Warehouses and small factories move crates and cartons between stores, benches and packing by hand truck. They need a low self-driving carrier with a flat deck that does these trips alone, in aisles that people also use, and goes back to its charging station by itself.

It works indoors at 5 to 40 °C, among carton dust, on smooth concrete with shallow dips and ramps but no steps. People must be able to stop it from either side, and it must stop when it touches something. Without power it must hold on a ramp. One person must be able to change the battery without unloading the deck.

The charging station exists. It gives 54.6 V and 5 A through two sprung pins, 64 mm apart and 110 mm above the floor, that press with 20 N each and stand 50 mm out from its face. The carrier may stop 15 mm to one side. Customers' top modules bolt down with four M6 screws on 200 mm across by 160 mm along, centred on the deck. Stop buttons are the 22 mm panel type of IEC 60947-5-1.

The maker is a sheet-metal and welding shop. It buys in plastic and rubber parts, and can spend about €40,000 on tooling.

| Target | Value |
|---|---|
| Yearly volume | 300 |
| Payload, centre within 100 mm of the deck's middle | 300 kg |
| Width × length, at most | 750 × 1,050 mm |
| Deck height, at most | 400 mm |
| Flat deck, at least | 500 × 750 mm |
| Turns round within | 1,200 mm |
| Own mass, at most | 140 kg |
| Speed empty / loaded / on ramps | 1.0 / 0.7 / 0.4 m/s |
| Ramp, loaded | 5% |
| Dip under one wheel | 10 mm |
| Stop from loaded speed | 0.5 m |
| Level view for obstacles, round the front | 220° |
| Running time | 6 h |
| Works cost | €6,500 |

# The design

**What the load and the floor ask**

I allow 115 kg for the carrier, so 415 kg moves when loaded. A 5% ramp pulls back with 415 × 9.81 × 0.05 = 204 N. Rolling at 2% takes 81 N, and a start at 0.3 m/s² takes 125 N. That is 410 N, or 205 N a wheel if two wheels drive.

**Turning round in 1,200 mm**

1. *Two driven wheels at mid-length steer by their difference in speed; four casters carry the corners.* A steered front wheel with a fixed rear axle loses. Even on a 500 × 750 body with its axle 100 from the tail, the front corner swings at √(250² + 650²) = 696 mm, a circle of 1,390. Four omnidirectional wheels would turn, but need four motors, against the cost aim. With bowed ends and R80 corners, my 654 × 918 outline turns within 1,010.

2. *Hub motors, 200 × 50, direct drive.* They need no gearbox or chain. The ramp start asks 205 N × 0.1 m = 20.5 N m, against 20 rated and 40 peak; steady climbing asks 14. At 1 m/s they turn at 95 rpm. A spring-applied brake in each holds 25 N m without power; the ramp asks 10.

**Keeping the drive wheels pressed down**

3. *A rocker on each side carries the drive wheel and the front caster; the rear casters are bolted to the frame.* Six rigid wheels would hang the drive over a dip. Drive wheels on springs alone would need full force even when empty. I estimate that swinging the casters round under load takes up to 250 N a tyre, which at a friction of 0.6 needs 417 N of tyre load. Two such wheels would take 834 of the empty carrier's 1,128 N and leave the casters little. The rocker adds tyre load as payload arrives.

4. *The pivot lies 235 ahead of the axle, 69 behind the caster's swivel.* Halfway between them it would press the drive wheels harder, but bring the forward tipping line 83 closer to the load. A spring of 35 N/mm, fitted 15 short, gives 525 N, or 525 × 107/235 = 239 N at the tyre. With weights and the pivot's share I estimate 330 N empty, 480 N loaded, and 435 N with the load 100 behind. The last still grips with 261 N.

5. *Rubber buffers stop the rocker at 3° each way*, 12 mm at the wheel. A 10 mm dip uses about 2° and costs some 60 N of tyre load.

6. *One hardened 25 mm shaft carries both rockers.* The payload 100 ahead puts 2,943 × 404/539 = 2,206 N on the pivots, 1,100 N each. The wheels also carry the spring's 525 N and, with a caster swung outward, stand up to 110 mm out from the side plate, so the shaft bends there with at most 1,625 × 110 − 525 × 38 = 159,000 N mm, or 104 N/mm². PTFE-lined bushes need no grease.

**A deck low enough, and light enough**

7. *The stack sets the height.* The floor plate's top is at 53, the battery runs from 67 to 195, the electronics tray lies at 215, the lid at 301, and 40 mm beams carry the deck to 347.

8. *The frame is a box of 6 mm S235 plates, tabbed and welded.* Bolted profiles would add brackets and fitting time; this suits the shop. Six posts take the deck's load to the side plates.

9. *The deck is 4 mm plate on square tubes.* Plate and tubes weigh about 22 kg; plain 10 mm plate would weigh 37. Under an even load, the beams' front overhang of 218 gives about 16 N/mm² at the bolt holes. A bonded 6063-T6 rim gives the edge.

**Seeing round the nose without a mast**

10. *One lidar stands in a slot under the deck's front edge.* A mast would spoil the flat deck; two corner scanners would double the cost. The slot's back wall sweeps back 39.5° each way and leaves about 250°. Two depth cameras in the nose look up and outward for overhanging things.

11. *The nose is vacuum-formed ABS.* I expect an injection mould of this size to use up the tooling money. The shell is one 4 mm ABS strip bent hot, so it needs no mould.

**Stopping, charging and clean air**

12. *Four latching buttons and a ribbon switch round the bumper trip a safety relay.* The driver brakes with 20 N m a wheel, 400 N in all, then brakes and contactors drop. Ignoring rolling drag, the stop takes 0.7²/(2 × 0.96) = 0.26 m.

13. *A 48 V, 20 Ah battery slides in from the rear* on two rails and meets a floating connector. Six hours allow 960/6 = 160 W. Electronics take about 75 W, and loaded level travel about 80.

14. *The electronics bay is closed.* A fan blows filtered air in, and it leaves through filtered floor slots.

**How each piece is made**

- Frame plates, lugs and deck: S235, laser-cut; posts and deck tubes sawn. Threads and shaft bores that must line up are cut after welding.
- Bumper rails: S235 flat bar, bent.
- Rockers: S355, laser-cut and sawn; hub bore and axle seat machined after welding.
- Axle clamps S355, spring caps S235: laser-cut. Shaft turned and ground; springs coiled.
- Deck rim: extruded, stretch-bent. Battery rails: 6063-T6, extruded, ends milled as lead-ins.
- Slot ceiling, shell rim, end bands: ABS, routed. Side bands sawn; fixing blocks sawn and milled.
- Windows and light diffusers: acrylic, laser-cut.
- Bumper: EPDM. One compression mould makes both ends; the sides are extruded.
- Lidar stand: 6061-T6, milled. Lid and tray: 5052-H32, laser-cut, the tray bent.
- Camera and socket brackets, door, service panel: DC01, laser-cut, the brackets bent.
- Contact holder: acetal, milled. Contacts: brass, laser-cut. Terminal sleeves: brass, turned.
- Circuit boards: FR4, coated.

Bought: motors, casters, bushes, collars, buffers, battery and connector, sensors, computer, driver, relays, contactors, fan, switches and fasteners.

**Cables**

Each motor lead arches from the hollow axle to a socket on the side plate, and so takes the rocker's travel. Nose cables pass through one sealing bush behind the slot's back wall. The dock leads have a slack loop, so the door comes off before it is unplugged.

**Order of assembly and service**

1. Weld, machine and coat frame, rockers and deck.
2. Fit inner collars, shaft, rockers, outer collars and springs.
3. Bolt on casters; lower the motors in and clamp them.
4. Fit sensors, rails, power parts and the tested tray.
5. Press on the bumper; fit service panel, battery and door.
6. Lay on the lid, then nose, shell and deck.

With the deck off, a motor lifts straight out. The battery needs only the rear door off.

**Check against the brief**

- Payload 300 kg: the shaft's 104 N/mm² and, under an even load, the beams' 16 lie below even S235's 235. Beams with the load off centre, rocker arms and deck plate aren't shown and have to be worked out; the whole to be tested with a proof load.
- Size 654 × 918, deck height 347: met.
- Flat deck 576 × 840, with some 15 to spare at the corners of a 500 × 750 rectangle: met. Module threads on 200 × 160: met.
- Turning circle 1,010: met in size; turning on the spot with the load off centre is to be tested.
- Mass: 115 kg specified, nearer 120 by my sum of pieces: met, to be weighed.
- Speeds: 400 W at 20 N m is 20 rad/s, or 2 m/s, against 1.0 asked: met, limited in the driver.
- Ramp 5%: met on a clean floor with the load 100 behind, 205 N asked against 261, or about 250 as the slope shifts weight to the rear; to be tested in carton dust, and with the load 100 to one side, where one tyre bears less. Without power the brakes hold 25 N m against 10.
- Dip 10 mm: met under a drive wheel, within the 3° travel; to be tested under the casters, of which a rear one is bolted to the frame and may hang free.
- Stop: 0.26 m on the level, 0.17 m down the ramp from 0.4 m/s; to be tested.
- Stop buttons of the 22 mm type, two on each side: met.
- Stop on touch: to be tested for things that reach down to the bumper's lip, 57 above the floor; not met for things that end higher. Before release, nose, shell, rear door, service panel and deck edge need contact strips on the same safety relay. To be worked out are how the strips pass the camera windows, stop buttons and lidar slot, stay clear of the station's pins and share the relay's one edge input, and how the leads of door and deck unplug.
- View about 250°: met.
- Station: contacts 50 wide on 64 centres, 110 high, and 29 behind the bumper's lip, which the pins' 50 reach; 15 to one side leaves 10 from a pin's axis to the contact's edge: met for pins up to 20 across. Docking by itself is to be tested.
- Closed bay at 40 °C and in carton dust, and the pack at 5 °C: to be tested.
- Six hours: to be tested; nonstop loaded travel leaves almost no reserve, 155 W of 160, and none for ramps, starts or an ageing pack. The buyer must be asked for the share of loaded travel, or the pack enlarged.
- Battery change by one person: 13 kg, four door screws; to be tested.
- Volume 300: the processes suit it.
- Cost and tooling: not costed, so €6,500 and €40,000 stay open until quotes are in. Hub motors, one lidar, laser-cut plate and the formed nose serve them; the safety-rated scanner and the contact strips add to the works cost.

Weak spots, of which the first must be mended and the other two are still open:

- The lidar isn't safety-rated, and the bumper gives far less than the stopping distance, so the need to share aisles with people is missed. Before release, use among people needs a risk assessment, a nose enlarged for a safety-rated scanner that stops the carrier short of a person and, where that can't see, a crawl slow enough to stop within the bumper's give. The scanner's place, the slot round it, the lengths of its fields and the crawl's speed have to be worked out. The model still has the smaller nose with the unrated lidar, and lacks the contact strips.
- Swinging the casters round with the load 100 behind leaves about 11 N of grip a tyre; with it 100 to one side the lighter tyre may slip. More spring preload, and what it takes off the casters, has to be worked out, then tested.
- Small casters dislike edges. With about 800 N on each front one, 576 N of grip climbs only some 2 mm from rest. How steep the dips' edges are is a question to the buyer; steep ones need larger casters, front and rear.

design.py (build123d, millimetres) builds the pieces and their assembly, and ends with product, the parts list, where each made piece names the folder of its shop programs. Its other words: bodies: what moves as one, the first standing still; joins: how the copies of a body hold; joints: a tree, each at 0 in the pose drawn; stops: copies that meet at the end of a range; rolls: how it runs on the floor; springs: their two ends; cables: drawn only; order: each copy with the way it comes from, and how far; show: about six seconds of the product at work; along: threaded on before the wire is fixed; carries: the load of its use; yearly: how many are made in a year; spec: the ratings, loads, sizes and flows of such a product; drives: what moves each axis; tools: tool points with their payload. Part 1 of 4:

FILE: design.py
import functools
import math

from build123d import *

# The nose points to -y and the left side to +x; the origin lies on the floor between the drive wheels.

# ---- Outline and heights
HALF_W, HALF_L, BOW_R, CORNER_R = 300, 432, 1250, 80
BASE_Z, PLATE = 47, 6
FLOOR_Z = BASE_Z + PLATE
EDGE_BREAK = 0.4  # on the deck's top and the base plate's underside
SKIRT_Z, KNEE_Z, LEDGE_Z, PLATEAU_Z, SLOT_Z, SHELL_Z, RIM_Z, DECK_Z = 65, 78, 81, 121, 177, 309, 324, 347

# ---- Covers
WALL, NOSE_WALL = 4, 3.5
NOSE_DRAFT, SEAM_Y, SEAM_GAP = 1, -73, 0.6  # the formed nose leans in and meets the shell in a seam
PLATEAU_IN, KNEE_R, LEDGE_R = 38, 8, 7
VEE_APEX_Y, VEE_FLAT_Y, VEE_ANGLE, VEE_BLEND_R, VEE_FLAT_R = -361, -326, 39.5, 90, 20
BROW_Y, BROW_TURN, BROW_TILT, BROW_R = -421, 19, 26.5, 60
CHEEK_X, CHEEK_TURN, CHEEK_TILT, CHEEK_R = 150, 30, 34, 15
WINDOW_X, WINDOW_Z, WINDOW_L, WINDOW_H, LENS_PITCH, LENS_D = 85, 100, 108, 37, 29, 12
BEZEL_D, BEZEL_W, BEZEL_DEPTH, PUPIL_D = 18, 0.5, 0.3, 5
WINDOW_T, WINDOW_LAND, GLUE_GAP = 2, 3, 0.15
BAND_IN, BAND_W, LIGHT_X, LIGHT_Y = 6, 14, 155, 270
BAND_H = RIM_Z - SHELL_Z
SIDE_BAND_W, RIM_IN, CEILING_LAP = 20, 24, 8
REBATE_H, REBATE_PLAY, REBATE_LEAD = 2, 0.3, 1  # the shell's wall stands in rebates of its rim and ceiling, cemented and dressed flush
BUMPER_OUT, BUMPER_TIP, BUMPER_Z = 27, (53, 56.5), 50
BUMPER_JOINT_Y = 260  # moulded ends butt against extruded sides
EDGE_IN, EDGE_T, EDGE_H, EDGE_GAP = 1.5, 3, 10, 8  # the steel rail on the base plate that the bumper hooks over
HOOK_T, HOOK_Z, APRON_T = 2, 57, 3  # the bumper's hook behind the rail, and its apron before the base plate's edge
BARB, BARB_H, BARB_L, BARB_TURNS = 0.7, 2, 30, (-9, -4.5, 0, 4.5, 9)
RIBBON_T, RIBBON_H, RIBBON_GAP = 3, 4, 1  # the contact switch between rail and lip
STOP_Y, STOP_Z, STOP_HEAD_D, STOP_COLLAR_D = 268, 262, 34, 30
STOP_HOLE, STOP_TRAVEL = 22.3, 3  # panel hole of IEC 60947-5-1
REAR_GAP_X = 140  # the shell is open at the rear for door and panel
BLOCK_L, BLOCK_W, BLOCK_H, BLOCK_STEP, STEP_H, INSERT_D = 35, 15, 20, 5, 12.5, 5  # the block's step reaches over the bumper's hook to the wall
COVER_HOLE, COVER_WASHER = 8, 13  # the covers may lie 2 off each way
NOSE_BLOCKS_Y, NOSE_BLOCK_X, SHELL_BLOCKS_Y, SHELL_BLOCK_X = (-110, -220), 140, (-40, 220), 217
CARTON, CARTON_Y = (546, 782, 309), -13

# ---- Deck
DECK_CHAMFER = 12
DECK_T, DECK_IN, DECK_PLAY, RIM_WALL, RIM_LEDGE, RIM_LEDGE_T, RIM_GAP = 4, 12.5, 0.3, 4, 17.5, 4, 0.6  # a plate bonded into an extruded rim
BEAM, BEAM_L, TUBE_WALL, TIE_W, TIE_H, TIES_Y, OUTRIGGER_L = 40, 776, 2, 30, 30, (-330, -165, 0, 165, 330), 80
ACCESS_D, MODULE_HOLE_D, MODULE_HOLES = 16, 8.7, [(x, y) for x in (-100, 100) for y in (-80, 80)]  # M6 for top modules
BEAM_Z = DECK_Z - DECK_T - BEAM

# ---- Frame
SIDE_X, FRONT_Y, REAR_Y, TOE_Y, TOE_Z, INSTEP_Z = 150, -215, 416, -335, 95, 111
SIDE_OUT = SIDE_X + PLATE
POST, POST_WALL, POSTS_Y = 30, 3, (-170, 145, 365)
POST_X = SIDE_OUT + POST / 2
CAP_W, CAP_REAR, CAP_T, DOWEL_OFF = 42, 32, 8, 22
FRAME_Z = BEAM_Z - CAP_T
TAB_L, TAB_H, TAB_PLAY, TABS_Y, TAB_X = 40, 5, 0.5, (-60, 240), 90
BUSH_HOLE, BUSH_BORE, SIDE_BUSHES_Y, LANE_Z, FRONT_BUSH = 30, 26, (-125, 95), 250, (-60, 125)
# The ways through the sealing bushes: across, up, and the cable's diameter
SIDE_WAYS = {"stop": (6, 0, 4), "light": (0, 0, 3), "edge": (-6, 0, 3)}
NOSE_WAYS = {"supply": (-10, 0, 3), "right camera": (-5.5, 0, 4), "lidar": (0, 0, 5), "left camera": (5.5, 0, 4), "speaker": (10, 0, 2.5),
             "right antenna": (-5.5, 7, 2), "field": (0, 7, 3), "left antenna": (5.5, 7, 2), "field select": (0, -7, 3)}
EDGE_LANE, EDGE_CLIPS = (280, 115), (60, 225, 130)  # the bumper's lead runs round the left wheel's well; its clips' y, x and z
LID_X, LID_PLAY, LID_GAP, SEAL_W, SEAL_T = 162, 1, 0.5, 12, 8  # the deck's beams hold the lid down, and squeeze its seal by 2
AIR_Y, AIR_SLOTS, AIR_PITCH, FILTER = 6, 9, 20, (190, 56, 3)
OPENING_X, LINTEL_Z, LINTEL_H = 120, 198, 12
LUG_W, LUG_Z, MOUNT_X, MOUNTS_Y, MOUNT_H = 30, 194, 125, (-120, 310), 15

# ---- Casters
CASTER_X, CASTER_Y, TRAIL, CASTER_D, CASTER_W, TREAD_R = 242, 304, 24, 63, 26, 1.5
CROWN = 1  # a crowned tread swings round easily
CASTER_H, CASTER_PLATE, CASTER_T, CASTER_HOLES, CASTER_WELL, WELL_MOUTH = 85, (50, 82), 4, (38, 70), 122, 60
PAD_OUT, PAD_END, PAD_IN, PAD_T, PAD_R = 25, 41, 70, 8, 6  # the pad's reach from the swivel axis, its thickness and corner

# ---- Drives
WHEEL_X, WHEEL_D, WHEEL_W, TYRE_OUT = 232, 200, 50, 4
AXLE_Z = WHEEL_D / 2
RIM_D, AXLE_D, AXLE_FLATS, WELL_W = 166, 25, 21, 72
MOTOR_SOCKET, MOTOR_THREAD, MOTOR_PLUG_OUT, MOTOR_PLUG_H = (-78, 150), 20, 22, 30

# ---- Suspension: on each side a rocker carries the drive wheel and the front caster. Its pivot lies close to the caster, and a spring presses the wheel down
PIVOT_Y, PIVOT_Z, ROCK = -235, 84, 3
SHAFT_D, SHAFT_PLAY, END_PLAY = 25, 0.04, 0.1
BUSH_D, BUSH_L, BUSH_FLANGE_D, BUSH_FLANGE, BUSH_PRESS = 28, 21.5, 35, 1.5, 0.045  # ISO 3547 in H7
COLLAR_D, COLLAR_T, COLLAR_SCREW, PINCH_SEAT, PINCH_OFF = 50, 15, 19, 6, 18
HUB_D, HUB_L, HUB_GAP, CORNER_BREAK, LEAD_IN = 38, 72, 0.4, 4, 0.5
HUB_X = SIDE_OUT + COLLAR_T + END_PLAY + BUSH_FLANGE
COLLAR_X = HUB_X + HUB_L + BUSH_FLANGE + END_PLAY
SHAFT_L = 2 * math.ceil(COLLAR_X + COLLAR_T + 1)
BUMP_D, BUMP_H, BUMP_R = 20, 8, 1  # one buffer lies under the axle, and one hangs in the spring
ARM_X, ARM_T, ARM_BOSS_R, ARM_TOP, ARM_TIP = 188, 12, 27, 108, 100
ARM_OUT = ARM_X + ARM_T
ARM_Z = round(FLOOR_Z + BUMP_H + (BUMP_D / 2 - BUMP_R - PIVOT_Y) * math.tan(math.radians(ROCK)), 1)
SPRING_X, SPRING_Y = ARM_X + ARM_T / 2, -128
SPRING_WIRE, SPRING_D, SPRING_COILS, SPRING_FREE, SPRING_L = 5, 38, 5, 75, 60  # 35 N/mm, 525 N as fitted
SEAT_BORE, SEAT_D, SEAT_T = 25, 44, 4  # ISO 7089 M24
SPRING_Z = ARM_TOP + SEAT_T
SPRING_TOP = SPRING_Z + SPRING_L
TONGUE_ROOT, TONGUE_TIP, TONGUE_R = 21, 16, 2  # the arm's tongue stands in the spring
PERCH_T, PERCH_PLAY, PERCH_OUT, PERCH_REAR, PERCH_CORNER = 10, 2, 34, 28, 23  # the bracket round the spring's top
SPRING_CAP_T, SPRING_SCREW_R, SPRING_SCREW_TURN, SPRING_EAR_R = 8, 28, -30, 8
CARRIER_W, CARRIER_L = 30, 70
CARRIER_X = ARM_OUT - CARRIER_W / 2
CLAMP_L, CLAMP_T, CLAMP_GAP, CLAMP_HOLES, CLAMP_TAP, AXLE_PLAY = 66, 15, 0.5, (16, 46), 17, 0.1  # its screws take 10 N m

# ---- Sensors
LIDAR_Y, LIDAR_D = -357, 46
LIDAR_Z, LIDAR_BASE_D, LIDAR_BASE_H, LIDAR_H = 80, 56, 35, 90
STAND_W, STAND_L, STAND_BORE = 40, 44, 17
LIDAR_SCREWS, LIDAR_DOWELS, STAND_SCREWS = [(-13, 0), (13, 0)], [(-12, -14), (12, 14)], [(0, -14), (0, 14)]
CAMERA_L, CAMERA_H, CAMERA_FRONT, CAMERA_BACK, CAMERA_HOLES = 96, 24, 5.5, 27, 45
SHEET, BRACKET_W, BRACKET_FOOT, BRACKET_LEG, BRACKET_NUTS, USB_HOLE = 2, 60, 28, 50, [(-18, -17), (18, -17)], 16

# ---- Battery and rear
BATTERY_W, BATTERY_L, BATTERY_H, BATTERY_Y, BATTERY_Z = 220, 330, 128, 63, 67
RAIL_X, RAIL_L, RAIL_SCREWS = 107, 354, (-135, 0, 135)
RAIL_IN, RAIL_LIP, RAIL_SIDE, RAIL_OUT, RAIL_SLOT, RAIL_LIP_T = -7, 4, 10, 16, 5.5, 6
MOUTH_L, RAMP_L, RAMP_H, FLARE, MOUTH_R = 15, 12, 3, 4, 4  # each end of a rail leads the pack in
RAIL_H = BATTERY_Z - FLOOR_Z  # the battery slides out over the bumper
RAIL_TOP = RAIL_H + RAIL_SLOT + RAIL_LIP_T
RAIL_SECTION = [(RAIL_IN, 0), (RAIL_OUT, 0), (RAIL_OUT, RAIL_TOP), (RAIL_LIP, RAIL_TOP), (RAIL_LIP, RAIL_H + RAIL_SLOT), (RAIL_SIDE, RAIL_H + RAIL_SLOT), (RAIL_SIDE, RAIL_H), (RAIL_IN, RAIL_H)]
STOPPER_T, STOPPER_W, STOPPER_FOOT, STOPPER_H, STOPPER_SCREWS = 3, 100, 32, 102, [(-30, -22), (30, -22)]
SOCKET_Z, SOCKET_W, SOCKET_H, SOCKET_SCREW_X, POLE_X, POLE_D = 130, 60, 24, 38, 14, 8
SOCKET_NOSE, SOCKET_FLANGE, SOCKET_FLOAT, SHOULDER_D, DATA_TONGUE = 24, 5, 1.5, 6, (10, 6)  # the nose centres the socket before its pins meet
PANEL_X, PANEL_SCREW_X = 138, 130
DOOR_Z, DOOR_SCREWS_Z, PANEL_Z, PANEL_SCREWS_Z = (66, 202), (78, 188), (204, 303), (218, 283)
SERVICE_Z, FAN_X, RESET_X, INLET_X, SWITCH_X, SWITCH_SCREW = 241, -80, -25, 20, 85, 19
SENSOR_Z, SONAR_X, RELEASE_X, PANEL_HOLE = 286, 95, 40, 16.2
FAN, FAN_T, FAN_HOLES, GUARD, GUARD_T, MAT_D, MAT_T = 60, 25, 50, 64, 8, 56, 6
DOOR_PLUG_X, DOOR_PLUG, DOCK_CLIP = -90, (28, 14, 17), (372, 200)
CONTACT_Z, CONTACT_X, CONTACT_L, CONTACT_H, CONTACT_T, CONTACT_R = 110, 32, 50, 30, 6, 5
HOLDER_L, HOLDER_H, HOLDER_T, HOLDER_POCKET, HOLDER_SCREW_X, CONTACT_PLAY = 150, 46, 10, 4, 66, 0.2
SLEEVE_D, SLEEVE_HEAD_D, SLEEVE_BORE, SLEEVE_L, SLEEVE_HOLE, SLEEVE_PLAY = 10, 14, 5.5, 13, 10.5, 0.15  # the terminal screw clamps lug, sleeve and contact, and no plastic
SLEEVE_NECK = HOLDER_T - HOLDER_POCKET + SLEEVE_PLAY
RING_LUG_T, RING_LUG_L, BARREL_D, WAVE_T = 0.8, 20, 4.6, 0.5
BUFFER_X, BUFFER_Z, BUFFER_L = 95, 160, 25  # the door squeezes the buffers by 2

# ---- Electrics: the middle of each unit
TRAY_X, TRAY_Y, TRAY_LIP = 140, (-150, 340), 16
TRAY_Z = LUG_Z + PLATE + MOUNT_H
TRAY_TOP = TRAY_Z + SHEET
TRAY_BUSHES = [(50, 25), (-85, 20)]
EAR = 3
DRIVER, DRIVER_HOLES = (0, -64), [(x, y) for x in (-82, 82) for y in (-35, 35)]
CONTACTORS, CONTACTOR_HOLES = [(90, -178), (20, -178)], [(-27, 0), (27, 0)]
BRAKE_RESISTOR, BRAKE_RESISTOR_BODY, BRAKE_RESISTOR_HOLES = (-118, -50), (34, 66, 26), [(-14, -39), (14, 39)]
PRECHARGE, PRECHARGE_BODY, PRECHARGE_HOLES = (-90, -160), (16, 50, 15), [(-5, -31), (5, 31)]
PRECHARGE_RELAY, PRECHARGE_FUSE, SMALL_HOLES, SMALL_POLE_X = (-30, -136), (48, -136), [(-25, 0), (25, 0)], 11
SPEAKER, SPEAKER_HOLES = (70, -277), [(-32, 0), (32, 0)]
COMPUTER, COMPUTER_HOLES = (-30, -75), [(x, y) for x in (-81, 81) for y in (-30, 30)]
RELAY, RELAY_HOLES = (92, -70), [(0, -57), (0, 57)]
FUSE, FUSE_HOLES = (90, 215), [(0, -46), (0, 46)]
PORT_Z = 250
COMPUTER_FRONT = {"right antenna": -68, "right camera": -50, "lidar": -30, "left camera": -10, "speaker": 10, "left antenna": 60}
COMPUTER_REAR = {"supply": -42, "serial": -20}
DRIVER_PORTS = {"left motor": (58, 24), "left encoder": (38, 38), "right motor": (-58, 24), "right encoder": (-38, 38), "plus": (-8, -34), "minus": (8, -34), "can": (-30, -10), "quick stop": (45, -34),
                "resistor": (-58, -34), "ready": (27, -34), "logic": (14, 24)}
RELAY_FRONT = {"right brake": (-15, 7), "field": (-5, 7), "ready": (5, 7), "left brake": (15, 7), "precharge": (-7.5, 0), "coil 2": (-13, -7), "coil 1": (-2, -7), "quick stop": (10, -7)}
RELAY_REAR = {"controller": (-13, 9), "release": (0, 9), "edge": (13, 9), "loop": (-13, 0), "supply": (0, 0), "reset": (13, 0)}
ANTENNA_X, ANTENNA_Y = 130, -370
PCB_T, STANDOFF_H, PCB_EDGE = 1.6, 8, 5
PCB_Z = TRAY_Z + STANDOFF_H
CONTROL, CONTROL_SIZE = (-50, 95), (120, 90)
CONTROL_PLUGS = {"left front stop": (53, -24), "left front light": (53, -8), "left rear light": (53, 8), "left rear stop": (53, 24),
                 "right front stop": (-53, -24), "right front light": (-53, -8), "right rear light": (-53, 8), "right rear stop": (-53, 24),
                 "can": (-35, -38), "battery": (-18, -38), "serial": (0, -38), "safety": (14.5, -38), "loop": (30, -38), "field select": (-28, -14),
                 "supply": (0, 38), "left sonar": (34, 38), "dock receiver": (18, 38), "right sonar": (-34, 38)}
POWER, POWER_SIZE = (-35, 235), (150, 100)
POWER_PLUGS = {"lidar": (-54, -42), "computer": (-37, -42), "control": (-15, -42), "driver": (30, -42), "safety": (45, -42),
               "minus": (66, -30), "supply": (66, -14), "charge": (66, 30), "fan": (-45, 42), "dock": (-10, 42), "inlet": (32, 42)}

MIN = (Align.CENTER, Align.CENTER, Align.MIN)
MAX = (Align.CENTER, Align.CENTER, Align.MAX)
SIDES = (1, -1)


def sin(a):
    return math.sin(math.radians(a))


def cos(a):
    return math.cos(math.radians(a))


def tan(a):
    return math.tan(math.radians(a))


def about(centre, spots):
    return [(centre[0] + x, centre[1] + y) for x, y in spots]


def grid(w, h):
    return [(i * w / 2, j * h / 2) for i in SIDES for j in SIDES]


def pcb_holes(size):
    return grid(size[0] - 2 * PCB_EDGE, size[1] - 2 * PCB_EDGE)


# ---- Outlines that several pieces share
BOW_ANGLE = math.degrees(math.asin((HALF_W - CORNER_R) / (BOW_R - CORNER_R)))
CORNER_Y = HALF_L - BOW_R + (BOW_R - CORNER_R) * cos(BOW_ANGLE)


def plan(inset=0):
    """The body's outline from above, drawn in by inset."""
    r = CORNER_R - inset
    x, y = HALF_W - CORNER_R + r * sin(BOW_ANGLE), CORNER_Y + r * cos(BOW_ANGLE)
    with BuildSketch(mode=Mode.PRIVATE) as sketch:
        with BuildLine():
            for s in SIDES:
                Line((s * (HALF_W - inset), -s * CORNER_Y), (s * (HALF_W - inset), s * CORNER_Y))
                RadiusArc((s * (HALF_W - inset), s * CORNER_Y), (s * x, s * y), -r)
                ThreePointArc((s * x, s * y), (0, s * (HALF_L - inset)), (-s * x, s * y))
                RadiusArc((-s * x, s * y), (-s * (HALF_W - inset), s * CORNER_Y), -r)
        make_face()
    return sketch.sketch


def outline(corners):
    """A face through corners (x, y) or (x, y, radius)."""
    turn = sum(a[0] * b[1] - a[1] * b[0] for a, b in zip(corners, corners[1:] + corners[:1]))
    with BuildSketch(mode=Mode.PRIVATE) as sketch:
        Polygon(*[c[:2] for c in corners[::1 if turn > 0 else -1]], align=None)
        for c in corners:
            if len(c) > 2:
                fillet(sketch.vertices().sort_by_distance((*c[:2], 0))[0], c[2])
    return sketch.sketch


def window(x0, y0, x1, y1, r):
    return outline([(x0, y0, r), (x1, y0, r), (x1, y1, r), (x0, y1, r)])


def mirrored(half):
    return half + [(-c[0], *c[1:]) for c in half[::-1]]


def circles(spots, d):
    return [Pos(x, y) * Face(Wire.make_circle(d / 2)) for x, y in spots]


def turned(profile):
    """A solid of revolution about z from its (radius, z) corners."""
    with BuildPart(mode=Mode.PRIVATE) as part:
        with BuildSketch(Plane.XZ):
            add(outline(profile))
        revolve(axis=Axis.Z)
    return part.part


def ring(bore, d, z0, z1):
    return turned([(bore / 2, z0), (d / 2, z0), (d / 2, z1), (bore / 2, z1)])


def vee(inset=0):
    """The outline of the slot's back wall."""
    apex, flat, side = VEE_APEX_Y + inset / cos(VEE_ANGLE), VEE_FLAT_Y + inset, HALF_W - inset
    return outline(mirrored([((flat - apex) / tan(VEE_ANGLE), flat, VEE_FLAT_R - inset), (side, apex + side * tan(VEE_ANGLE), VEE_BLEND_R - inset), (side, 0)]))


def recess(z, inset):
    """What the camera faces and their cheeks take out of the nose at height z."""
    rise = z - LEDGE_Z
    apex = BROW_Y + (rise * tan(BROW_TILT) + inset / cos(BROW_TILT)) / cos(BROW_TURN)
    foot = BROW_Y + CHEEK_X * (tan(BROW_TURN) + tan(CHEEK_TURN)) + (rise * tan(CHEEK_TILT) + inset / cos(CHEEK_TILT)) / cos(CHEEK_TURN)
    x = (foot - apex) / (tan(BROW_TURN) + tan(CHEEK_TURN))
    half = [(x, apex + x * tan(BROW_TURN), CHEEK_R + inset), (HALF_W, foot - HALF_W * tan(CHEEK_TURN)), (HALF_W, -HALF_L - CORNER_R)]
    return outline([(0, apex, BROW_R - inset)] + mirrored(half))


@functools.cache
def nose_body(inset, low, high, back):
    """The nose as a solid from z = low to high and back to y = back, its faces drawn in by inset."""
    lean = lambda z: inset + (z - SKIRT_Z) * tan(NOSE_DRAFT)
    slope = math.degrees(math.atan2(PLATEAU_Z - KNEE_Z, PLATEAU_IN))
    knee, top = KNEE_Z - inset * tan(45 - slope / 2), PLATEAU_Z - inset
    with BuildPart(mode=Mode.PRIVATE) as body:
        loft([Pos(Z=z) * plan(i) for z, i in ((low, lean(low)), (knee, lean(knee)), (top, lean(knee) + (top - knee) / tan(slope)))], ruled=True)
        fillet(body.edges().filter_by(lambda e: e.center().Z > knee - 0.01 and e.bounding_box().size.Z < 0.01), KNEE_R - inset)
        with BuildPart(mode=Mode.SUBTRACT):
            loft([Pos(Z=z) * recess(z, inset) for z in (LEDGE_Z - LEDGE_R, PLATEAU_Z + 2)], ruled=True)
            with BuildPart(mode=Mode.SUBTRACT) as ledge:
                extrude(Pos(Z=LEDGE_Z - inset) * plan(inset), amount=-2 * LEDGE_R)
                fillet(ledge.edges().group_by(Axis.Z)[-1], LEDGE_R - inset)
        split(bisect_by=Plane.XZ.offset(-back), keep=Keep.TOP)
        with BuildPart():
            loft([Pos(Z=z) * vee(lean(z)) for z in (low, high)], ruled=True)
            split(bisect_by=Plane.XZ.offset(-back), keep=Keep.TOP)
    return body.part


# ---- Places
WINDOW_Y = BROW_Y + WINDOW_X * tan(BROW_TURN) + (WINDOW_Z - LEDGE_Z) * tan(BROW_TILT) / cos(BROW_TURN)
WINDOWS = [Pos(s * WINDOW_X, WINDOW_Y, WINDOW_Z) * Rot(Z=s * BROW_TURN) * Rot(X=90 - BROW_TILT) for s in SIDES]
BRACKET_BACK = CAMERA_BACK / cos(BROW_TILT) - (WINDOW_Z - FLOOR_Z - SHEET) * tan(BROW_TILT)
BRACKETS = [Pos(s * WINDOW_X, WINDOW_Y, FLOOR_Z) * Rot(Z=s * BROW_TURN) * Pos(Y=BRACKET_BACK) for s in SIDES]
BRACKET_RISE = (WINDOW_Z - FLOOR_Z - SHEET - CAMERA_BACK * sin(BROW_TILT)) / cos(BROW_TILT)
HANDS = [Rot(), Rot(Z=180)]  # left, right
FLIPS = [Rot(X=180), Rot(Z=180), Rot(), Rot(Y=180)]  # a flat corner piece at left front, right front, left rear, right rear
QUARTERS = [(1, -1), (-1, -1), (1, 1), (-1, 1)]
CORNER_NAMES = ["left front", "right front", "left rear", "right rear"]
CASTERS = [Pos(i * CASTER_X, j * CASTER_Y) * Rot(Z=90 - 90 * j) for i, j in QUARTERS]
STOPS = [Pos(i * HALF_W, j * STOP_Y, STOP_Z) * Rot(Y=i * 90) for i, j in QUARTERS]
MOTORS = [hand * Pos(WHEEL_X, 0, AXLE_Z) * Rot(Y=90) for hand in HANDS]
PIVOTS = [Plane(origin=(0, PIVOT_Y, PIVOT_Z), x_dir=(0, 0, 1), z_dir=(s, 0, 0)).location for s in SIDES]  # z runs outboard along the shaft
COLLARS = [PIVOTS[0] * Pos(Z=s * (x + COLLAR_T / 2) - COLLAR_T / 2) for x in (SIDE_OUT, COLLAR_X) for s in SIDES]  # two hold the shaft to the frame, two the rockers on the shaft
BUMPS = [(s * CARRIER_X, 0) for s in SIDES]
SPRINGS = [Pos(s * SPRING_X, SPRING_Y) * Rot(Z=s * SPRING_SCREW_TURN) for s in SIDES]
SPRING_SCREWS = [(s * SPRING_SCREW_R * cos(SPRING_SCREW_TURN), s * SPRING_SCREW_R * sin(SPRING_SCREW_TURN)) for s in SIDES]
SIDE_BUSHES = [Plane(origin=(s * SIDE_OUT, y, LANE_Z), x_dir=(0, j, 0), z_dir=(s, 0, 0)).location for s in SIDES for j, y in zip((-1, 1), SIDE_BUSHES_Y)]
MOTOR_SOCKETS = [Plane(origin=(s * SIDE_OUT, *MOTOR_SOCKET), x_dir=(0, 0, 1), z_dir=(s, 0, 0)).location for s in SIDES]
POSTS = [(s * POST_X, y) for s in SIDES for y in POSTS_Y]
DOWELS = [(POST_X, POSTS_Y[0] + DOWEL_OFF), (-POST_X, POSTS_Y[1] + DOWEL_OFF)]
MOUNTS = [(s * MOUNT_X, y) for s in SIDES for y in MOUNTS_Y]
UNDER = Pos(Z=BASE_Z) * Rot(X=180)  # a screw that comes up through the base plate
REAR = Plane(origin=(0, REAR_Y, 0), x_dir=(-1, 0, 0), z_dir=(0, 1, 0)).location  # door and panel as seen from behind
LIGHT_SCREWS = [(HALF_W - BAND_IN - BAND_W / 2, LIGHT_Y + 25), (LIGHT_X + 25, HALF_L - BOW_R + math.sqrt((BOW_R - BAND_IN - BAND_W / 2) ** 2 - (LIGHT_X + 25) ** 2))]
RIM_INSERTS = [(i * x, j * y) for i, j in QUARTERS for x, y in LIGHT_SCREWS]


def blocks(sides_y, end_x, end, wall):
    """Fixing blocks inside a cover's wall: along both sides, and on its bowed end."""
    back = wall + GLUE_GAP + BLOCK_STEP + BLOCK_W / 2
    turn = math.degrees(math.asin(end_x / BOW_R))
    return ([Pos(s * (HALF_W - back), y) * Rot(Z=s * 90) for s in SIDES for y in sides_y]
            + [Pos(Y=end * (HALF_L - BOW_R)) * Rot(Z=90 + 90 * end + s * turn) * Pos(Y=back + GLUE_GAP - BOW_R) for s in SIDES])


def spots(places):
    return [(p.position.X, p.position.Y) for p in places]


BLOCKS = blocks(NOSE_BLOCKS_Y, NOSE_BLOCK_X, -1, NOSE_WALL) + blocks(SHELL_BLOCKS_Y, SHELL_BLOCK_X, 1, WALL - GLUE_GAP)
BRACKET_SCREWS = spots(b * Pos(x, y) for b in BRACKETS for x, y in BRACKET_NUTS)
RAILS = [Pos(RAIL_X, BATTERY_Y + BATTERY_L / 2, FLOOR_Z), Pos(-RAIL_X, BATTERY_Y + BATTERY_L / 2, FLOOR_Z) * Rot(Z=180)]
RAIL_SPOTS = spots(rail * Pos(Y=y) for rail in RAILS for y in RAIL_SCREWS)
FLOOR_SCREWS = (about(DRIVER, DRIVER_HOLES) + [p for c in CONTACTORS for p in about(c, CONTACTOR_HOLES)] + about(SPEAKER, SPEAKER_HOLES) + about((0, BATTERY_Y), STOPPER_SCREWS)
                + about(BRAKE_RESISTOR, BRAKE_RESISTOR_HOLES) + about(PRECHARGE, PRECHARGE_HOLES) + about(PRECHARGE_RELAY, SMALL_HOLES) + about(PRECHARGE_FUSE, SMALL_HOLES))
TRAY_SCREWS = about(COMPUTER, COMPUTER_HOLES) + about(RELAY, RELAY_HOLES) + about(FUSE, FUSE_HOLES)
STANDOFFS = about(CONTROL, pcb_holes(CONTROL_SIZE)) + about(POWER, pcb_holes(POWER_SIZE))
DOOR_SCREWS = [(s * PANEL_SCREW_X, z) for s in SIDES for z in DOOR_SCREWS_Z]
PANEL_SCREWS = [(s * PANEL_SCREW_X, z) for s in SIDES for z in PANEL_SCREWS_Z]
COLLAR_SCREWS = [(PIVOT_Y, PIVOT_Z + s * COLLAR_SCREW) for s in SIDES]
PANEL_UNITS = {"reset": (RESET_X, SERVICE_Z), "inlet": (INLET_X, SERVICE_Z), "release": (RELEASE_X, SENSOR_Z),
               "left sonar": (SONAR_X, SENSOR_Z), "right sonar": (-SONAR_X, SENSOR_Z), "dock receiver": (0, SENSOR_Z)}
PANEL_SPOTS = {name: (-x, z) for name, (x, z) in PANEL_UNITS.items()}
FAN_SCREWS = about((-FAN_X, SERVICE_Z), grid(FAN_HOLES, FAN_HOLES))
SWITCH_SCREWS = [(-SWITCH_X + s * SWITCH_SCREW, SERVICE_Z + s * SWITCH_SCREW) for s in SIDES]
BASE_HOLES = {4.5: BRACKET_SCREWS, 5.5: RAIL_SPOTS + about((0, LIDAR_Y), STAND_SCREWS)}


# ---- Covers
@functools.cache
def make_nose():
    with BuildPart() as nose:
        add(nose_body(0, SKIRT_Z, SLOT_Z - GLUE_GAP, SEAM_Y))
        add(nose_body(NOSE_WALL, SKIRT_Z - 1, SLOT_Z + 1, SEAM_Y + 1), mode=Mode.SUBTRACT)
        with BuildSketch(Plane.XY.offset(PLATEAU_Z)):
            add(circles([(0, LIDAR_Y)], LIDAR_D + 2))
        extrude(amount=WALL, both=True, mode=Mode.SUBTRACT)
        for place in WINDOWS:
            for less, depth in ((0, WINDOW_T), (2 * WINDOW_LAND, NOSE_WALL + 1)):
                with BuildSketch(Plane(place).offset(1)):
                    SlotOverall(WINDOW_L - less, WINDOW_H - less)
                extrude(amount=-depth - 1, mode=Mode.SUBTRACT)
    return nose.part


def make_camera_window():
    with BuildPart() as pane:
        with BuildSketch():
            SlotOverall(WINDOW_L - 2 * GLUE_GAP, WINDOW_H - 2 * GLUE_GAP)
            with GridLocations(LENS_PITCH, 0, 3, 1):
                Circle(LENS_D / 2, mode=Mode.SUBTRACT)
        extrude(amount=WINDOW_T)
        with Locations((0, 0, WINDOW_T)), GridLocations(LENS_PITCH, 0, 3, 1):  # a bezel ring round each lens
            add(ring(BEZEL_D - BEZEL_W, BEZEL_D + BEZEL_W, -BEZEL_DEPTH, 0), mode=Mode.SUBTRACT)
    return pane.part


WALL_TOP, WALL_OVER_SLOT = SHELL_Z - WALL + REBATE_H, SLOT_Z + WALL - REBATE_H


def make_body_shell():
    with BuildPart() as shell:
        with BuildSketch(Plane.XY.offset(SKIRT_Z)):
            add(plan())
            add(plan(WALL), mode=Mode.SUBTRACT)
            gap = math.degrees(math.asin(REAR_GAP_X / BOW_R))
            add(outline(mirrored([(r * sin(gap), HALF_L - BOW_R + r * cos(gap)) for r in (BOW_R - 20, BOW_R + 20)])), mode=Mode.SUBTRACT)
        extrude(amount=WALL_TOP - SKIRT_Z)
        with Locations((0, SEAM_Y + SEAM_GAP, WALL_OVER_SLOT)):
            Box(2 * HALF_L, HALF_L, SLOT_Z, align=(Align.CENTER, Align.MAX, Align.MAX), mode=Mode.SUBTRACT)
        with Locations((0, -STOP_Y, STOP_Z), (0, STOP_Y, STOP_Z)):
            Cylinder(STOP_HOLE / 2, 2 * HALF_L, rotation=(0, 90, 0), mode=Mode.SUBTRACT)
    return shell.part


def ceiling_outline(inset):
    with BuildSketch(mode=Mode.PRIVATE) as sketch:
        add(plan(inset))
        add(vee(CEILING_LAP), mode=Mode.SUBTRACT)
        with Locations((0, SEAM_Y)):
            Rectangle(2 * HALF_L, 2 * HALF_L, align=(Align.CENTER, Align.MIN), mode=Mode.SUBTRACT)
    return sketch.sketch


def make_slot_ceiling():
    with BuildPart() as ceiling:
        extrude(ceiling_outline(0), amount=WALL - REBATE_H)
        extrude(ceiling_outline(WALL + REBATE_PLAY), amount=WALL)
        chamfer(ceiling.edges().group_by(Axis.Z)[-1], REBATE_LEAD)
    return ceiling.part


def make_shell_rim():
    with BuildPart() as rim:
        extrude(Pos(Z=REBATE_H) * plan(), amount=WALL - REBATE_H)
        extrude(plan(WALL + REBATE_PLAY), amount=WALL)
        chamfer(rim.edges().group_by(Axis.Z)[0], REBATE_LEAD)
        with BuildSketch():
            add(plan(RIM_IN))
            add(circles(RIM_INSERTS, 4))
        extrude(amount=WALL, mode=Mode.SUBTRACT)
    return rim.part


def band(inset, width, x0, y0, x1, y1):
    """The part of a strip round the body that lies within a rectangle."""
    with BuildSketch(mode=Mode.PRIVATE) as strip:
        add(plan(inset))
        add(plan(inset + width), mode=Mode.SUBTRACT)
        add(outline([(x0, y0), (x1, y0), (x1, y1), (x0, y1)]), mode=Mode.INTERSECT)
    return strip.sketch


def make_side_band():
    with BuildPart() as bar:
        Box(SIDE_BAND_W, 2 * (LIGHT_Y - GLUE_GAP), BAND_H)
    return bar.part


def make_end_band():
    with BuildPart() as bar:
        extrude(band(BAND_IN, BAND_W, GLUE_GAP - LIGHT_X, 0, LIGHT_X - GLUE_GAP, 2 * HALF_L), amount=BAND_H / 2, both=True)
    return bar.part


def make_light_diffuser():
    with BuildPart() as diffuser:
        with BuildSketch():
            add(band(BAND_IN, BAND_W, LIGHT_X, LIGHT_Y, HALF_L, HALF_L))
            add(circles(LIGHT_SCREWS, 3.4), mode=Mode.SUBTRACT)
        extrude(amount=BAND_H / 2, both=True)
    return diffuser.part


def make_fixing_block():
    with BuildPart() as block:
        Box(BLOCK_L, BLOCK_W, BLOCK_H, align=MIN)
        with Locations((0, -BLOCK_W / 2, BLOCK_H)):
            Box(BLOCK_L, 2 * BLOCK_STEP, BLOCK_H - STEP_H, align=MAX)
        Cylinder(INSERT_D / 2, BLOCK_H, align=MIN, mode=Mode.SUBTRACT)
    return block.part


EDGE_BACK, EDGE_TOP = EDGE_IN + EDGE_T, FLOOR_Z + EDGE_H
RIBBON_OUT, RIBBON_TOP = RIBBON_T - EDGE_IN, FLOOR_Z + RIBBON_H


def make_bumper_rail():
    """The rear half; the front one is the same. The switch's lead comes in between their ends."""
    with BuildPart() as rail:
        extrude(band(EDGE_IN, EDGE_T, -HALF_L, EDGE_GAP / 2, HALF_L, HALF_L), amount=EDGE_H)
    return rail.part


def bumper_section():
    """x runs out from the body's outline. It hooks over the rail, where the covers trap it.
    A push on the lip squeezes the ribbon switch against the rail, until the apron bears on the plate's edge."""
    hook = [(-EDGE_BACK - HOOK_T, SKIRT_Z), (-EDGE_BACK - HOOK_T, HOOK_Z), (-EDGE_BACK - LEAD_IN, HOOK_Z), (-EDGE_BACK, HOOK_Z + 1), (-EDGE_BACK, EDGE_TOP), (-EDGE_IN, EDGE_TOP)]
    chamber = [(-EDGE_IN, RIBBON_TOP + RIBBON_T), (RIBBON_OUT, RIBBON_TOP)]
    apron = [(RIBBON_OUT, BASE_Z - BARB_H), (RIBBON_OUT + APRON_T, BASE_Z - BARB_H), (RIBBON_OUT + APRON_T, BASE_Z + 1), (9, BUMPER_Z)]
    lip = [(BUMPER_OUT, BUMPER_TIP[0], 1.5), (BUMPER_OUT, BUMPER_TIP[1], 1.5), (3.5, BUMPER_TIP[1] + 2, 4), (3, SKIRT_Z, 1)]
    return outline(hook + chamber + apron + lip)


def barb_section():
    """It snaps under the base plate."""
    root = RIBBON_OUT + APRON_T / 2
    return outline([(-BARB, BASE_Z), (-BARB, BASE_Z - LEAD_IN), (RIBBON_OUT, BASE_Z - BARB_H), (root, BASE_Z - BARB_H), (root, BASE_Z)])


def make_bumper():
    """The rear end; the front one is the same. Its barbs are short, so that they strip off the mould."""
    with BuildPart() as bumper:
        with BuildSketch(Plane.XZ.shift_origin((HALF_W, 0, 0))):
            add(bumper_section())
        sweep(path=plan().wire())
        split(bisect_by=Plane.XZ.offset(-BUMPER_JOINT_Y), keep=Keep.BOTTOM)
        for turn in BARB_TURNS:
            with BuildSketch(Plane(Pos(Y=HALF_L - BOW_R) * Rot(Z=turn) * Pos(Y=BOW_R) * Plane.YZ.location)):
                add(barb_section())
            extrude(amount=BARB_L / 2, both=True)
    return bumper.part


def make_side_bumper():
    with BuildPart() as bumper:
        with BuildSketch(Plane.XZ):
            add(bumper_section())
            add(barb_section())
        extrude(amount=BUMPER_JOINT_Y, both=True)
    return bumper.part


def make_ribbon_switch():
    """Its ends meet in the middle of the left side."""
    with BuildPart() as ribbon:
        with BuildSketch(Plane.XY.offset(FLOOR_Z)):
            add(plan(GLUE_GAP - RIBBON_OUT))
            add(plan(EDGE_IN - GLUE_GAP), mode=Mode.SUBTRACT)
            with Locations((HALF_W, -EDGE_GAP / 2)):
                Rectangle(2 * RIBBON_T, RIBBON_GAP, mode=Mode.SUBTRACT)
        extrude(amount=RIBBON_H)
    return ribbon.part


# ---- Deck
DECK_RIM_H = DECK_Z - RIM_Z
KNEE_IN = DECK_CHAMFER + RIM_WALL * math.sqrt(2)
DECK_RIM_SECTION = [(0, -DECK_RIM_H), (0, -DECK_CHAMFER), (DECK_CHAMFER, 0), (DECK_IN, 0), (DECK_IN, -DECK_T), (RIM_LEDGE, -DECK_T), (RIM_LEDGE, -DECK_T - RIM_LEDGE_T),
                    (KNEE_IN - DECK_T - RIM_LEDGE_T, -DECK_T - RIM_LEDGE_T), (RIM_WALL, RIM_WALL - KNEE_IN), (RIM_WALL, -DECK_RIM_H)]


def make_deck():
    with BuildPart() as deck:
        with BuildSketch():
            add(plan(DECK_IN + DECK_PLAY))
            add(circles(POSTS, ACCESS_D) + circles(MODULE_HOLES, MODULE_HOLE_D), mode=Mode.SUBTRACT)
        extrude(amount=-DECK_T)
    return deck.part


def make_deck_rim():
    """Its ends meet in the middle of the right side."""
    with BuildPart() as rim:
        with BuildSketch(Plane.XZ.shift_origin((-HALF_W, 0, 0))):
            add(outline(DECK_RIM_SECTION))
        sweep(path=plan().wire())
        with Locations((-HALF_W, 0)):
            Box(3 * RIM_LEDGE, RIM_GAP, 3 * DECK_RIM_H, mode=Mode.SUBTRACT)
    return rim.part


def make_deck_plug():
    r = ACCESS_D / 2
    with BuildPart() as plug:
        add(turned([(0, 0), (r + 0.2, 0), (r + 0.2, -DECK_T - TUBE_WALL), (r - 1, -8), (r - 2, -8), (r - 2, -2), (0, -2)]))
    return plug.part


def box_tube(w, h, wall, length):
    """Square tube along z from 0."""
    with BuildPart(mode=Mode.PRIVATE) as tube:
        with BuildSketch():
            RectangleRounded(w, h, 1.5 * wall)
            RectangleRounded(w - 2 * wall, h - 2 * wall, 0.5 * wall, mode=Mode.SUBTRACT)
        extrude(amount=length)
    return tube.part


BEAM_HOLES = {9: [(0, y) for y in POSTS_Y], 6.8: [(0, y + DOWEL_OFF) for y in POSTS_Y[:2]]}


def make_deck_beam():
    with BuildPart() as beam:
        with Locations(Pos(0, BEAM_L / 2, BEAM / 2) * Rot(X=90)):
            add(box_tube(BEAM, BEAM, TUBE_WALL, BEAM_L))
        with BuildSketch():
            for d, places in BEAM_HOLES.items():
                add(circles(places, d))
        extrude(amount=BEAM / 2, mode=Mode.SUBTRACT)
        with BuildSketch(Plane.XY.offset(BEAM)):
            add(circles(BEAM_HOLES[9], ACCESS_D))
        extrude(amount=-BEAM / 2, mode=Mode.SUBTRACT)
    return beam.part


TIE_L, VENT_D = 2 * POST_X - BEAM, 5


def make_deck_tie():
    with BuildPart() as tie:
        add(box_tube(TIE_H, TIE_W, TUBE_WALL, TIE_L))
        with Locations((0, 0, TIE_L / 2)):
            Cylinder(VENT_D / 2, TIE_H, rotation=(0, 90, 0), align=MIN, mode=Mode.SUBTRACT)
    return tie.part


def make_outrigger():
    with BuildPart() as outrigger:
        add(box_tube(TIE_H, TIE_W, TUBE_WALL, OUTRIGGER_L))
    return outrigger.part


BUFFERED = (1, 2, 3)  # the outriggers of each side that back the shell, so that it doesn't give at the stop buttons


def make_shell_buffer():
    head, bore = HALF_W - BAND_IN - SIDE_BAND_W - POST_X - BEAM / 2 - OUTRIGGER_L, TIE_W - 2 * TUBE_WALL
    with BuildPart() as buffer:
        Box(TIE_H, TIE_W, head, align=MIN)
        chamfer(buffer.edges().group_by(Axis.Z)[-1], 2)
        with BuildSketch():
            RectangleRounded(bore, bore, 2)
        extrude(amount=-12)
        with BuildSketch(Plane.XY.offset(-4), Plane.XY.offset(-8)):  # ribs
            RectangleRounded(bore + 0.8, bore + 0.8, 2)
        extrude(amount=-1.5)
    return buffer.part


# ---- Frame
def make_base_plate():
    with BuildPart() as base:
        with BuildSketch():
            add(plan())
            add(circles(spots(CASTERS), CASTER_WELL), mode=Mode.SUBTRACT)
            with Locations(*[(i * HALF_W, j * CASTER_Y) for i, j in QUARTERS]):
                Rectangle(WELL_MOUTH, WELL_MOUTH, mode=Mode.SUBTRACT)
            with Locations((-WHEEL_X, 0), (WHEEL_X, 0)):
                RectangleRounded(WELL_W, WHEEL_D, 8, mode=Mode.SUBTRACT)
            with Locations(*[(s * (SIDE_X + PLATE / 2), y) for s in SIDES for y in TABS_Y]):
                Rectangle(PLATE + TAB_PLAY, TAB_L + TAB_PLAY, mode=Mode.SUBTRACT)
            with Locations(*[(s * TAB_X, y) for s in SIDES for y in (FRONT_Y + PLATE / 2, REAR_Y - PLATE / 2)]):
                Rectangle(TAB_L + TAB_PLAY, PLATE + TAB_PLAY, mode=Mode.SUBTRACT)
            with Locations(SPEAKER), GridLocations(13, 0, 3, 1):  # sound outlet
                SlotOverall(30, 6, rotation=90, mode=Mode.SUBTRACT)
            with Locations((0, AIR_Y)), GridLocations(AIR_PITCH, 0, AIR_SLOTS, 1):  # air outlet
                SlotOverall(36, 8, rotation=90, mode=Mode.SUBTRACT)
            for d, places in {**BASE_HOLES, 4: FLOOR_SCREWS, 6: BUMPS, COVER_HOLE: spots(BLOCKS)}.items():
                add(circles(places, d), mode=Mode.SUBTRACT)
        extrude(amount=PLATE)
    return base.part


def make_side_plate():
    """Drawn as it stands: x along the robot, y up. It closes the electronics bay against the wheels."""
    heel_y = REAR_Y - PLATE / 2  # a half-open corner takes the rear weld
    with BuildPart() as plate:
        with BuildSketch():
            add(outline([(TOE_Y, FLOOR_Z), (heel_y, FLOOR_Z), (heel_y, FRAME_Z), (FRONT_Y, FRAME_Z), (FRONT_Y, INSTEP_Z, 6), (PIVOT_Y - COLLAR_D / 2, INSTEP_Z), (TOE_Y, TOE_Z)]))
            with Locations(*[(y, FLOOR_Z) for y in TABS_Y]):
                Rectangle(TAB_L, TAB_H, align=(Align.CENTER, Align.MAX))
            add(circles([(y, LANE_Z) for y in SIDE_BUSHES_Y], BUSH_HOLE) + circles(COLLAR_SCREWS, 5.5) + circles([MOTOR_SOCKET], MOTOR_THREAD), mode=Mode.SUBTRACT)
        extrude(amount=PLATE)
        with Locations((PIVOT_Y, PIVOT_Z)):
            add(seat(SHAFT_D, PLATE), mode=Mode.SUBTRACT)
    return plate.part


def bulkhead_tabs():
    return [outline(about((s * TAB_X, FLOOR_Z), mirrored([(TAB_L / 2, -TAB_H), (TAB_L / 2, 0)]))) for s in SIDES]


def make_front_bulkhead():
    with BuildPart() as plate:
        with BuildSketch():
            add(outline(mirrored([(SIDE_X, FLOOR_Z), (SIDE_X, FRAME_Z)])))
            add(bulkhead_tabs())
            add(circles([FRONT_BUSH], BUSH_HOLE), mode=Mode.SUBTRACT)
        extrude(amount=PLATE)
    return plate.part


def make_rear_bulkhead():
    """Its sill is level with the rails."""
    with BuildPart() as plate:
        with BuildSketch():
            add(outline(mirrored([(SIDE_X, FLOOR_Z), (SIDE_X, FRAME_Z), (OPENING_X, FRAME_Z), (OPENING_X, LINTEL_Z + LINTEL_H, 3)])))
            add(bulkhead_tabs())
            add(window(-OPENING_X, BATTERY_Z, OPENING_X, LINTEL_Z, 1), mode=Mode.SUBTRACT)
            add(circles(DOOR_SCREWS + PANEL_SCREWS, 5), mode=Mode.SUBTRACT)
        extrude(amount=PLATE)
    return plate.part


def make_post():
    with BuildPart() as post:
        add(box_tube(POST, POST, POST_WALL, FRAME_Z - FLOOR_Z))
    return post.part


def make_post_cap():
    with BuildPart() as cap:
        with BuildSketch():
            add(window(-CAP_W / 2, -CAP_W / 2, CAP_W / 2, CAP_REAR, 4))
            Circle(4, mode=Mode.SUBTRACT)
        extrude(amount=CAP_T)
        with Locations((0, DOWEL_OFF, CAP_T)):
            CounterSinkHole(3, 3 + LEAD_IN, counter_sink_angle=90)
    return cap.part


def make_caster_pad():
    inboard = SIDE_OUT - CASTER_X
    with BuildPart() as pad:
        with BuildSketch():
            add(outline([(inboard, -PAD_IN), (PAD_OUT, -PAD_IN), (PAD_OUT, PAD_END, PAD_R), (inboard, PAD_END)]))
            add(circles(grid(*CASTER_HOLES), 6), mode=Mode.SUBTRACT)
        extrude(amount=PAD_T / 2, both=True)
    return pad.part


WEB_L = CASTER_X + PAD_OUT - SIDE_OUT


def make_caster_web():
    with BuildPart() as web:
        Box(WEB_L, CASTER_H - FLOOR_Z, PLATE)
    return web.part


def make_tray_lug():
    with BuildPart() as lug:
        with BuildSketch():
            add(outline([(SIDE_X - MOUNT_X, -LUG_W / 2), (SIDE_X - MOUNT_X, LUG_W / 2), (-11, LUG_W / 2, 8), (-11, -LUG_W / 2, 8)]))
            Circle(2, mode=Mode.SUBTRACT)
        extrude(amount=PLATE)
    return lug.part


def cap_notches(play):
    return [window(x - CAP_W / 2 - play, y - CAP_W / 2 - play, x + CAP_W / 2 + play, y + CAP_REAR + play, CORNER_BREAK) for x, y in POSTS]


def make_bay_lid():
    """The posts' caps locate it."""
    with BuildPart() as lid:
        with BuildSketch():
            add(window(-LID_X, FRONT_Y, LID_X, REAR_Y - LID_GAP, 6))
            add(cap_notches(LID_PLAY), mode=Mode.SUBTRACT)
        extrude(amount=SHEET)
    return lid.part

def make_lid_seal():
    """Tape under the lid, on the walls' top edges and against the posts' caps; drawn unsqueezed."""
    with BuildPart() as seal:
        with BuildSketch():
            add(window(-SIDE_OUT, FRONT_Y, SIDE_OUT, REAR_Y - LID_GAP, 1))
            add(window(SEAL_W - SIDE_OUT, FRONT_Y + SEAL_W, SIDE_OUT - SEAL_W, REAR_Y - SEAL_W, 1), mode=Mode.SUBTRACT)
            add(cap_notches(0), mode=Mode.SUBTRACT)
            with Locations((0, REAR_Y)):  # the service panel closes the rear
                Rectangle(2 * OPENING_X, 3 * SEAL_W, mode=Mode.SUBTRACT)
        extrude(amount=-SEAL_T)
    return seal.part


# ---- Suspension
AXLE_SEAT = AXLE_Z - AXLE_FLATS / 2 - ARM_Z
CARRIER_H = AXLE_SEAT + AXLE_FLATS - CLAMP_GAP
TONGUE_TOP = round(PIVOT_Z + (SPRING_TOP - BUMP_H - PIVOT_Z - (SPRING_Y + TONGUE_TIP / 2 - TONGUE_R - PIVOT_Y) * sin(ROCK)) / cos(ROCK), 1)  # it meets the upper buffer


def make_rocker_arm():
    """Drawn as it stands: x along the robot, y up."""
    tip, root = -CASTER_Y - PAD_END, -CARRIER_L / 2
    with BuildPart() as arm:
        with BuildSketch() as sketch:
            add(outline([(root, ARM_Z), (root, ARM_TOP), (PIVOT_Y - 2 * ARM_BOSS_R, ARM_TOP), (tip, ARM_TIP, 4), (tip, ARM_Z, 4)]))
            with Locations((PIVOT_Y, PIVOT_Z)):
                Circle(ARM_BOSS_R)
            fillet([v for v in sketch.vertices() if abs(v.X - PIVOT_Y) < ARM_BOSS_R], 20)
            with Locations((SPRING_Y, 0)):
                add(outline(mirrored([(TONGUE_ROOT / 2, ARM_TOP), (TONGUE_TIP / 2, TONGUE_TOP, TONGUE_R)])))
            add(circles([(PIVOT_Y, PIVOT_Z)], HUB_D + HUB_GAP), mode=Mode.SUBTRACT)
        extrude(amount=ARM_T)
    return arm.part


def make_traction_spring():
    with BuildPart() as spring:
        add(ring(SPRING_D - 2 * SPRING_WIRE, SPRING_D, 0, SPRING_L))
    return spring.part


def make_spring_bracket():
    """About the spring's axis; it lies in the corner of side plate and front post. The spring drops in through it."""
    inboard, front = SIDE_OUT - SPRING_X, POSTS_Y[0] + POST / 2 - SPRING_Y
    with BuildPart() as bracket:
        with BuildSketch():
            add(outline([(inboard, front), (PERCH_OUT, front, PAD_R), (PERCH_OUT, PERCH_REAR - PERCH_CORNER, PAD_R), (PERCH_OUT - PERCH_CORNER, PERCH_REAR, PAD_R), (inboard, PERCH_REAR)]))
            Circle((SPRING_D + PERCH_PLAY) / 2, mode=Mode.SUBTRACT)
            add(circles(SPRING_SCREWS, 6), mode=Mode.SUBTRACT)
        extrude(amount=PERCH_T / 2, both=True)
    return bracket.part


SPRING_CAP_HOLES = [(s * SPRING_SCREW_R, 0) for s in SIDES]


def make_spring_cap():
    """An oval flange. Its two screws are long enough to draw the spring down from its free length."""
    r = SEAT_D / 2
    flank = math.degrees(math.asin((r - SPRING_EAR_R) / SPRING_SCREW_R))
    with BuildPart() as cap:
        with BuildSketch():
            add(outline([(r / sin(flank), 0, SPRING_EAR_R), (0, r / cos(flank), r), (-r / sin(flank), 0, SPRING_EAR_R), (0, -r / cos(flank), r)]))
            add(circles(SPRING_CAP_HOLES, 6.6) + circles([(0, 0)], 6), mode=Mode.SUBTRACT)
        extrude(amount=SPRING_CAP_T)
    return cap.part


def make_rocker_hub():
    with BuildPart() as hub:
        Cylinder(HUB_D / 2, HUB_L, align=MIN)
        add(seat(BUSH_D, HUB_L), mode=Mode.SUBTRACT)
    return hub.part


def make_rocker_pad():
    with BuildPart() as pad:
        with BuildSketch():
            add(outline([(ARM_OUT - CASTER_X, -PAD_END), (PAD_OUT, -PAD_END, PAD_R), (PAD_OUT, PAD_END, PAD_R), (ARM_OUT - CASTER_X, PAD_END)]))
            add(circles(grid(*CASTER_HOLES), 6), mode=Mode.SUBTRACT)
        extrude(amount=PAD_T)
    return pad.part


def make_wheel_carrier():
    """Open at the top: with the deck off, the motor lifts out."""
    with BuildPart() as carrier:
        Box(CARRIER_W, CARRIER_L, CARRIER_H, align=MIN)
        with Locations((0, 0, AXLE_SEAT)):
            Box(CARRIER_W, AXLE_D + AXLE_PLAY, CARRIER_H, align=MIN, mode=Mode.SUBTRACT)
        chamfer([e for e in carrier.edges().filter_by(Axis.X).group_by(Axis.Z)[-1] if abs(e.center().Y) < AXLE_D], LEAD_IN)
        with Locations(*[(x, y, CARRIER_H) for x, y in grid(*CLAMP_HOLES)]):
            add(tapped(6, 1, CLAMP_TAP), mode=Mode.SUBTRACT)
    return carrier.part


def seat(d, length):
    """A through bore up from z = 0, with a lead-in at both ends."""
    r = d / 2
    return turned([(0, 0), (r + LEAD_IN, 0), (r, LEAD_IN), (r, length - LEAD_IN), (r + LEAD_IN, length), (0, length)])


def tapped(d, pitch, depth):
    """A blind thread down from z = 0; its core hole goes three pitches further."""
    core, end = (d - pitch) / 2, depth + 3 * pitch
    return turned([(0, 0), (d / 2, 0), (d / 2, -depth), (core, -depth), (core, -end), (0, -end - core / tan(59))])


def make_axle_clamp():
    with BuildPart() as clamp:
        with BuildSketch():
            RectangleRounded(CARRIER_W, CLAMP_L, CORNER_BREAK)
            add(circles(grid(*CLAMP_HOLES), 6.6), mode=Mode.SUBTRACT)
        extrude(amount=CLAMP_T)
    return clamp.part


SHAFT_CHAMFER = 1


def make_pivot_shaft():
    with BuildPart() as shaft:
        Cylinder((SHAFT_D - SHAFT_PLAY) / 2, SHAFT_L)
        chamfer(shaft.edges().filter_by(GeomType.CIRCLE), SHAFT_CHAMFER)
    return shaft.part


def make_pivot_bush():
    r = (BUSH_D + BUSH_PRESS) / 2
    with BuildPart() as bush:
        add(turned([(SHAFT_D / 2, BUSH_FLANGE - LEAD_IN), (SHAFT_D / 2 + LEAD_IN, BUSH_FLANGE), (BUSH_FLANGE_D / 2, BUSH_FLANGE), (BUSH_FLANGE_D / 2, 0), (r, 0),
                    (r, BUSH_FLANGE - BUSH_L + LEAD_IN), (r - LEAD_IN, BUSH_FLANGE - BUSH_L), (SHAFT_D / 2, BUSH_FLANGE - BUSH_L)]))
    return bush.part


PINCH = Pos(PINCH_SEAT, PINCH_OFF, COLLAR_T / 2) * Rot(Y=90)  # the seat of the screw across a collar's slit


def make_shaft_collar():
    """Drawn clamped."""
    with BuildPart() as collar:
        Cylinder(COLLAR_D / 2, COLLAR_T, align=MIN)
        add(seat(SHAFT_D - SHAFT_PLAY, COLLAR_T), mode=Mode.SUBTRACT)
        extrude(circles([(s * COLLAR_SCREW, 0) for s in SIDES], 5), amount=COLLAR_T, mode=Mode.SUBTRACT)
        Box(1.5, COLLAR_D, COLLAR_T, align=(Align.CENTER, Align.MIN, Align.MIN), mode=Mode.SUBTRACT)
        with Locations(PINCH):
            Cylinder(5.5, COLLAR_D, align=MIN, mode=Mode.SUBTRACT)
            Cylinder(3.3, PINCH_SEAT, align=MAX, mode=Mode.SUBTRACT)
            Cylinder(3, COLLAR_D, align=MAX, mode=Mode.SUBTRACT)
    return collar.part


def make_bump_stop():
    with BuildPart() as stop:
        add(turned([(0, -PLATE), (3, -PLATE), (3, 0), (BUMP_D / 2, 0), (BUMP_D / 2, BUMP_H, BUMP_R), (0, BUMP_H)]))
    return stop.part


# ---- Hub motor, about its axis z, which points outboard from the middle of the stator, with x down
AXLE_END, AXLE_SHOULDER = ARM_OUT - CARRIER_W - WHEEL_X, ARM_OUT - WHEEL_X
HUB_BEARINGS, STATOR_D, STACK, YOKE_R, BRAKE_R, ELBOW_T, ELBOW_H = (-24, 12), 146, 28, 55, 54, 10, 18


def make_motor_axle():
    with BuildPart() as axle:
        add(turned([(6, AXLE_END), (AXLE_D / 2 - 1, AXLE_END), (AXLE_D / 2, AXLE_END + 1), (AXLE_D / 2, -12), (15, -12), (15, 12), (AXLE_D / 2, 12), (AXLE_D / 2, 24), (0, 24), (0, -4), (6, -4)]))
        with Locations(*[(s * (AXLE_FLATS / 2 + 5), 0, AXLE_SHOULDER) for s in SIDES]):
            Box(10, AXLE_D, CARRIER_W, align=MAX, mode=Mode.SUBTRACT)
    return axle.part


def make_motor_elbow():
    """The lead leaves the hollow axle upward through it."""
    with BuildPart() as elbow:
        with Locations((0, 0, AXLE_END)):
            Cylinder(10, ELBOW_T, align=MAX)
            Box(ELBOW_H, 14, ELBOW_T, align=(Align.MAX, Align.CENTER, Align.MAX))
            Cylinder(6, 8, align=MIN)
    return elbow.part


def make_motor_stator():
    with BuildPart() as stator:
        add(turned([(15, -3), (YOKE_R, -3), (YOKE_R, -STACK / 2), (YOKE_R + 5, -STACK / 2), (YOKE_R + 5, STACK / 2), (YOKE_R, STACK / 2), (YOKE_R, 3), (15, 3)]))
        with PolarLocations(YOKE_R + 4, 36):  # wound teeth
            Box(STATOR_D / 2 - YOKE_R - 4.2, 7, STACK + 8, align=(Align.MIN, Align.CENTER, Align.CENTER))
    return stator.part


def make_motor_brake():
    """Coil, springs, armature and back plate, fast to the stator; drawn released."""
    with BuildPart() as brake:
        add(turned([(30, 3), (BRAKE_R, 3), (BRAKE_R, 21.5), (36, 21.5), (36, 19.2), (BRAKE_R - 2, 19.2), (BRAKE_R - 2, 16.3), (30, 16.3)]))
    return brake.part


def make_brake_disc():
    """Splined to the rotor's hub."""
    with BuildPart() as disc:
        add(ring(58, 2 * BRAKE_R - 5, 16.5, 19))
    return disc.part


def make_motor_socket():
    with BuildPart() as socket:
        add(turned([(0, -12), (MOTOR_THREAD / 2, -12), (MOTOR_THREAD / 2, 0), (14, 0), (14, 4), (11.5, 4), (11.5, 13), (0, 13)]))
    return socket.part
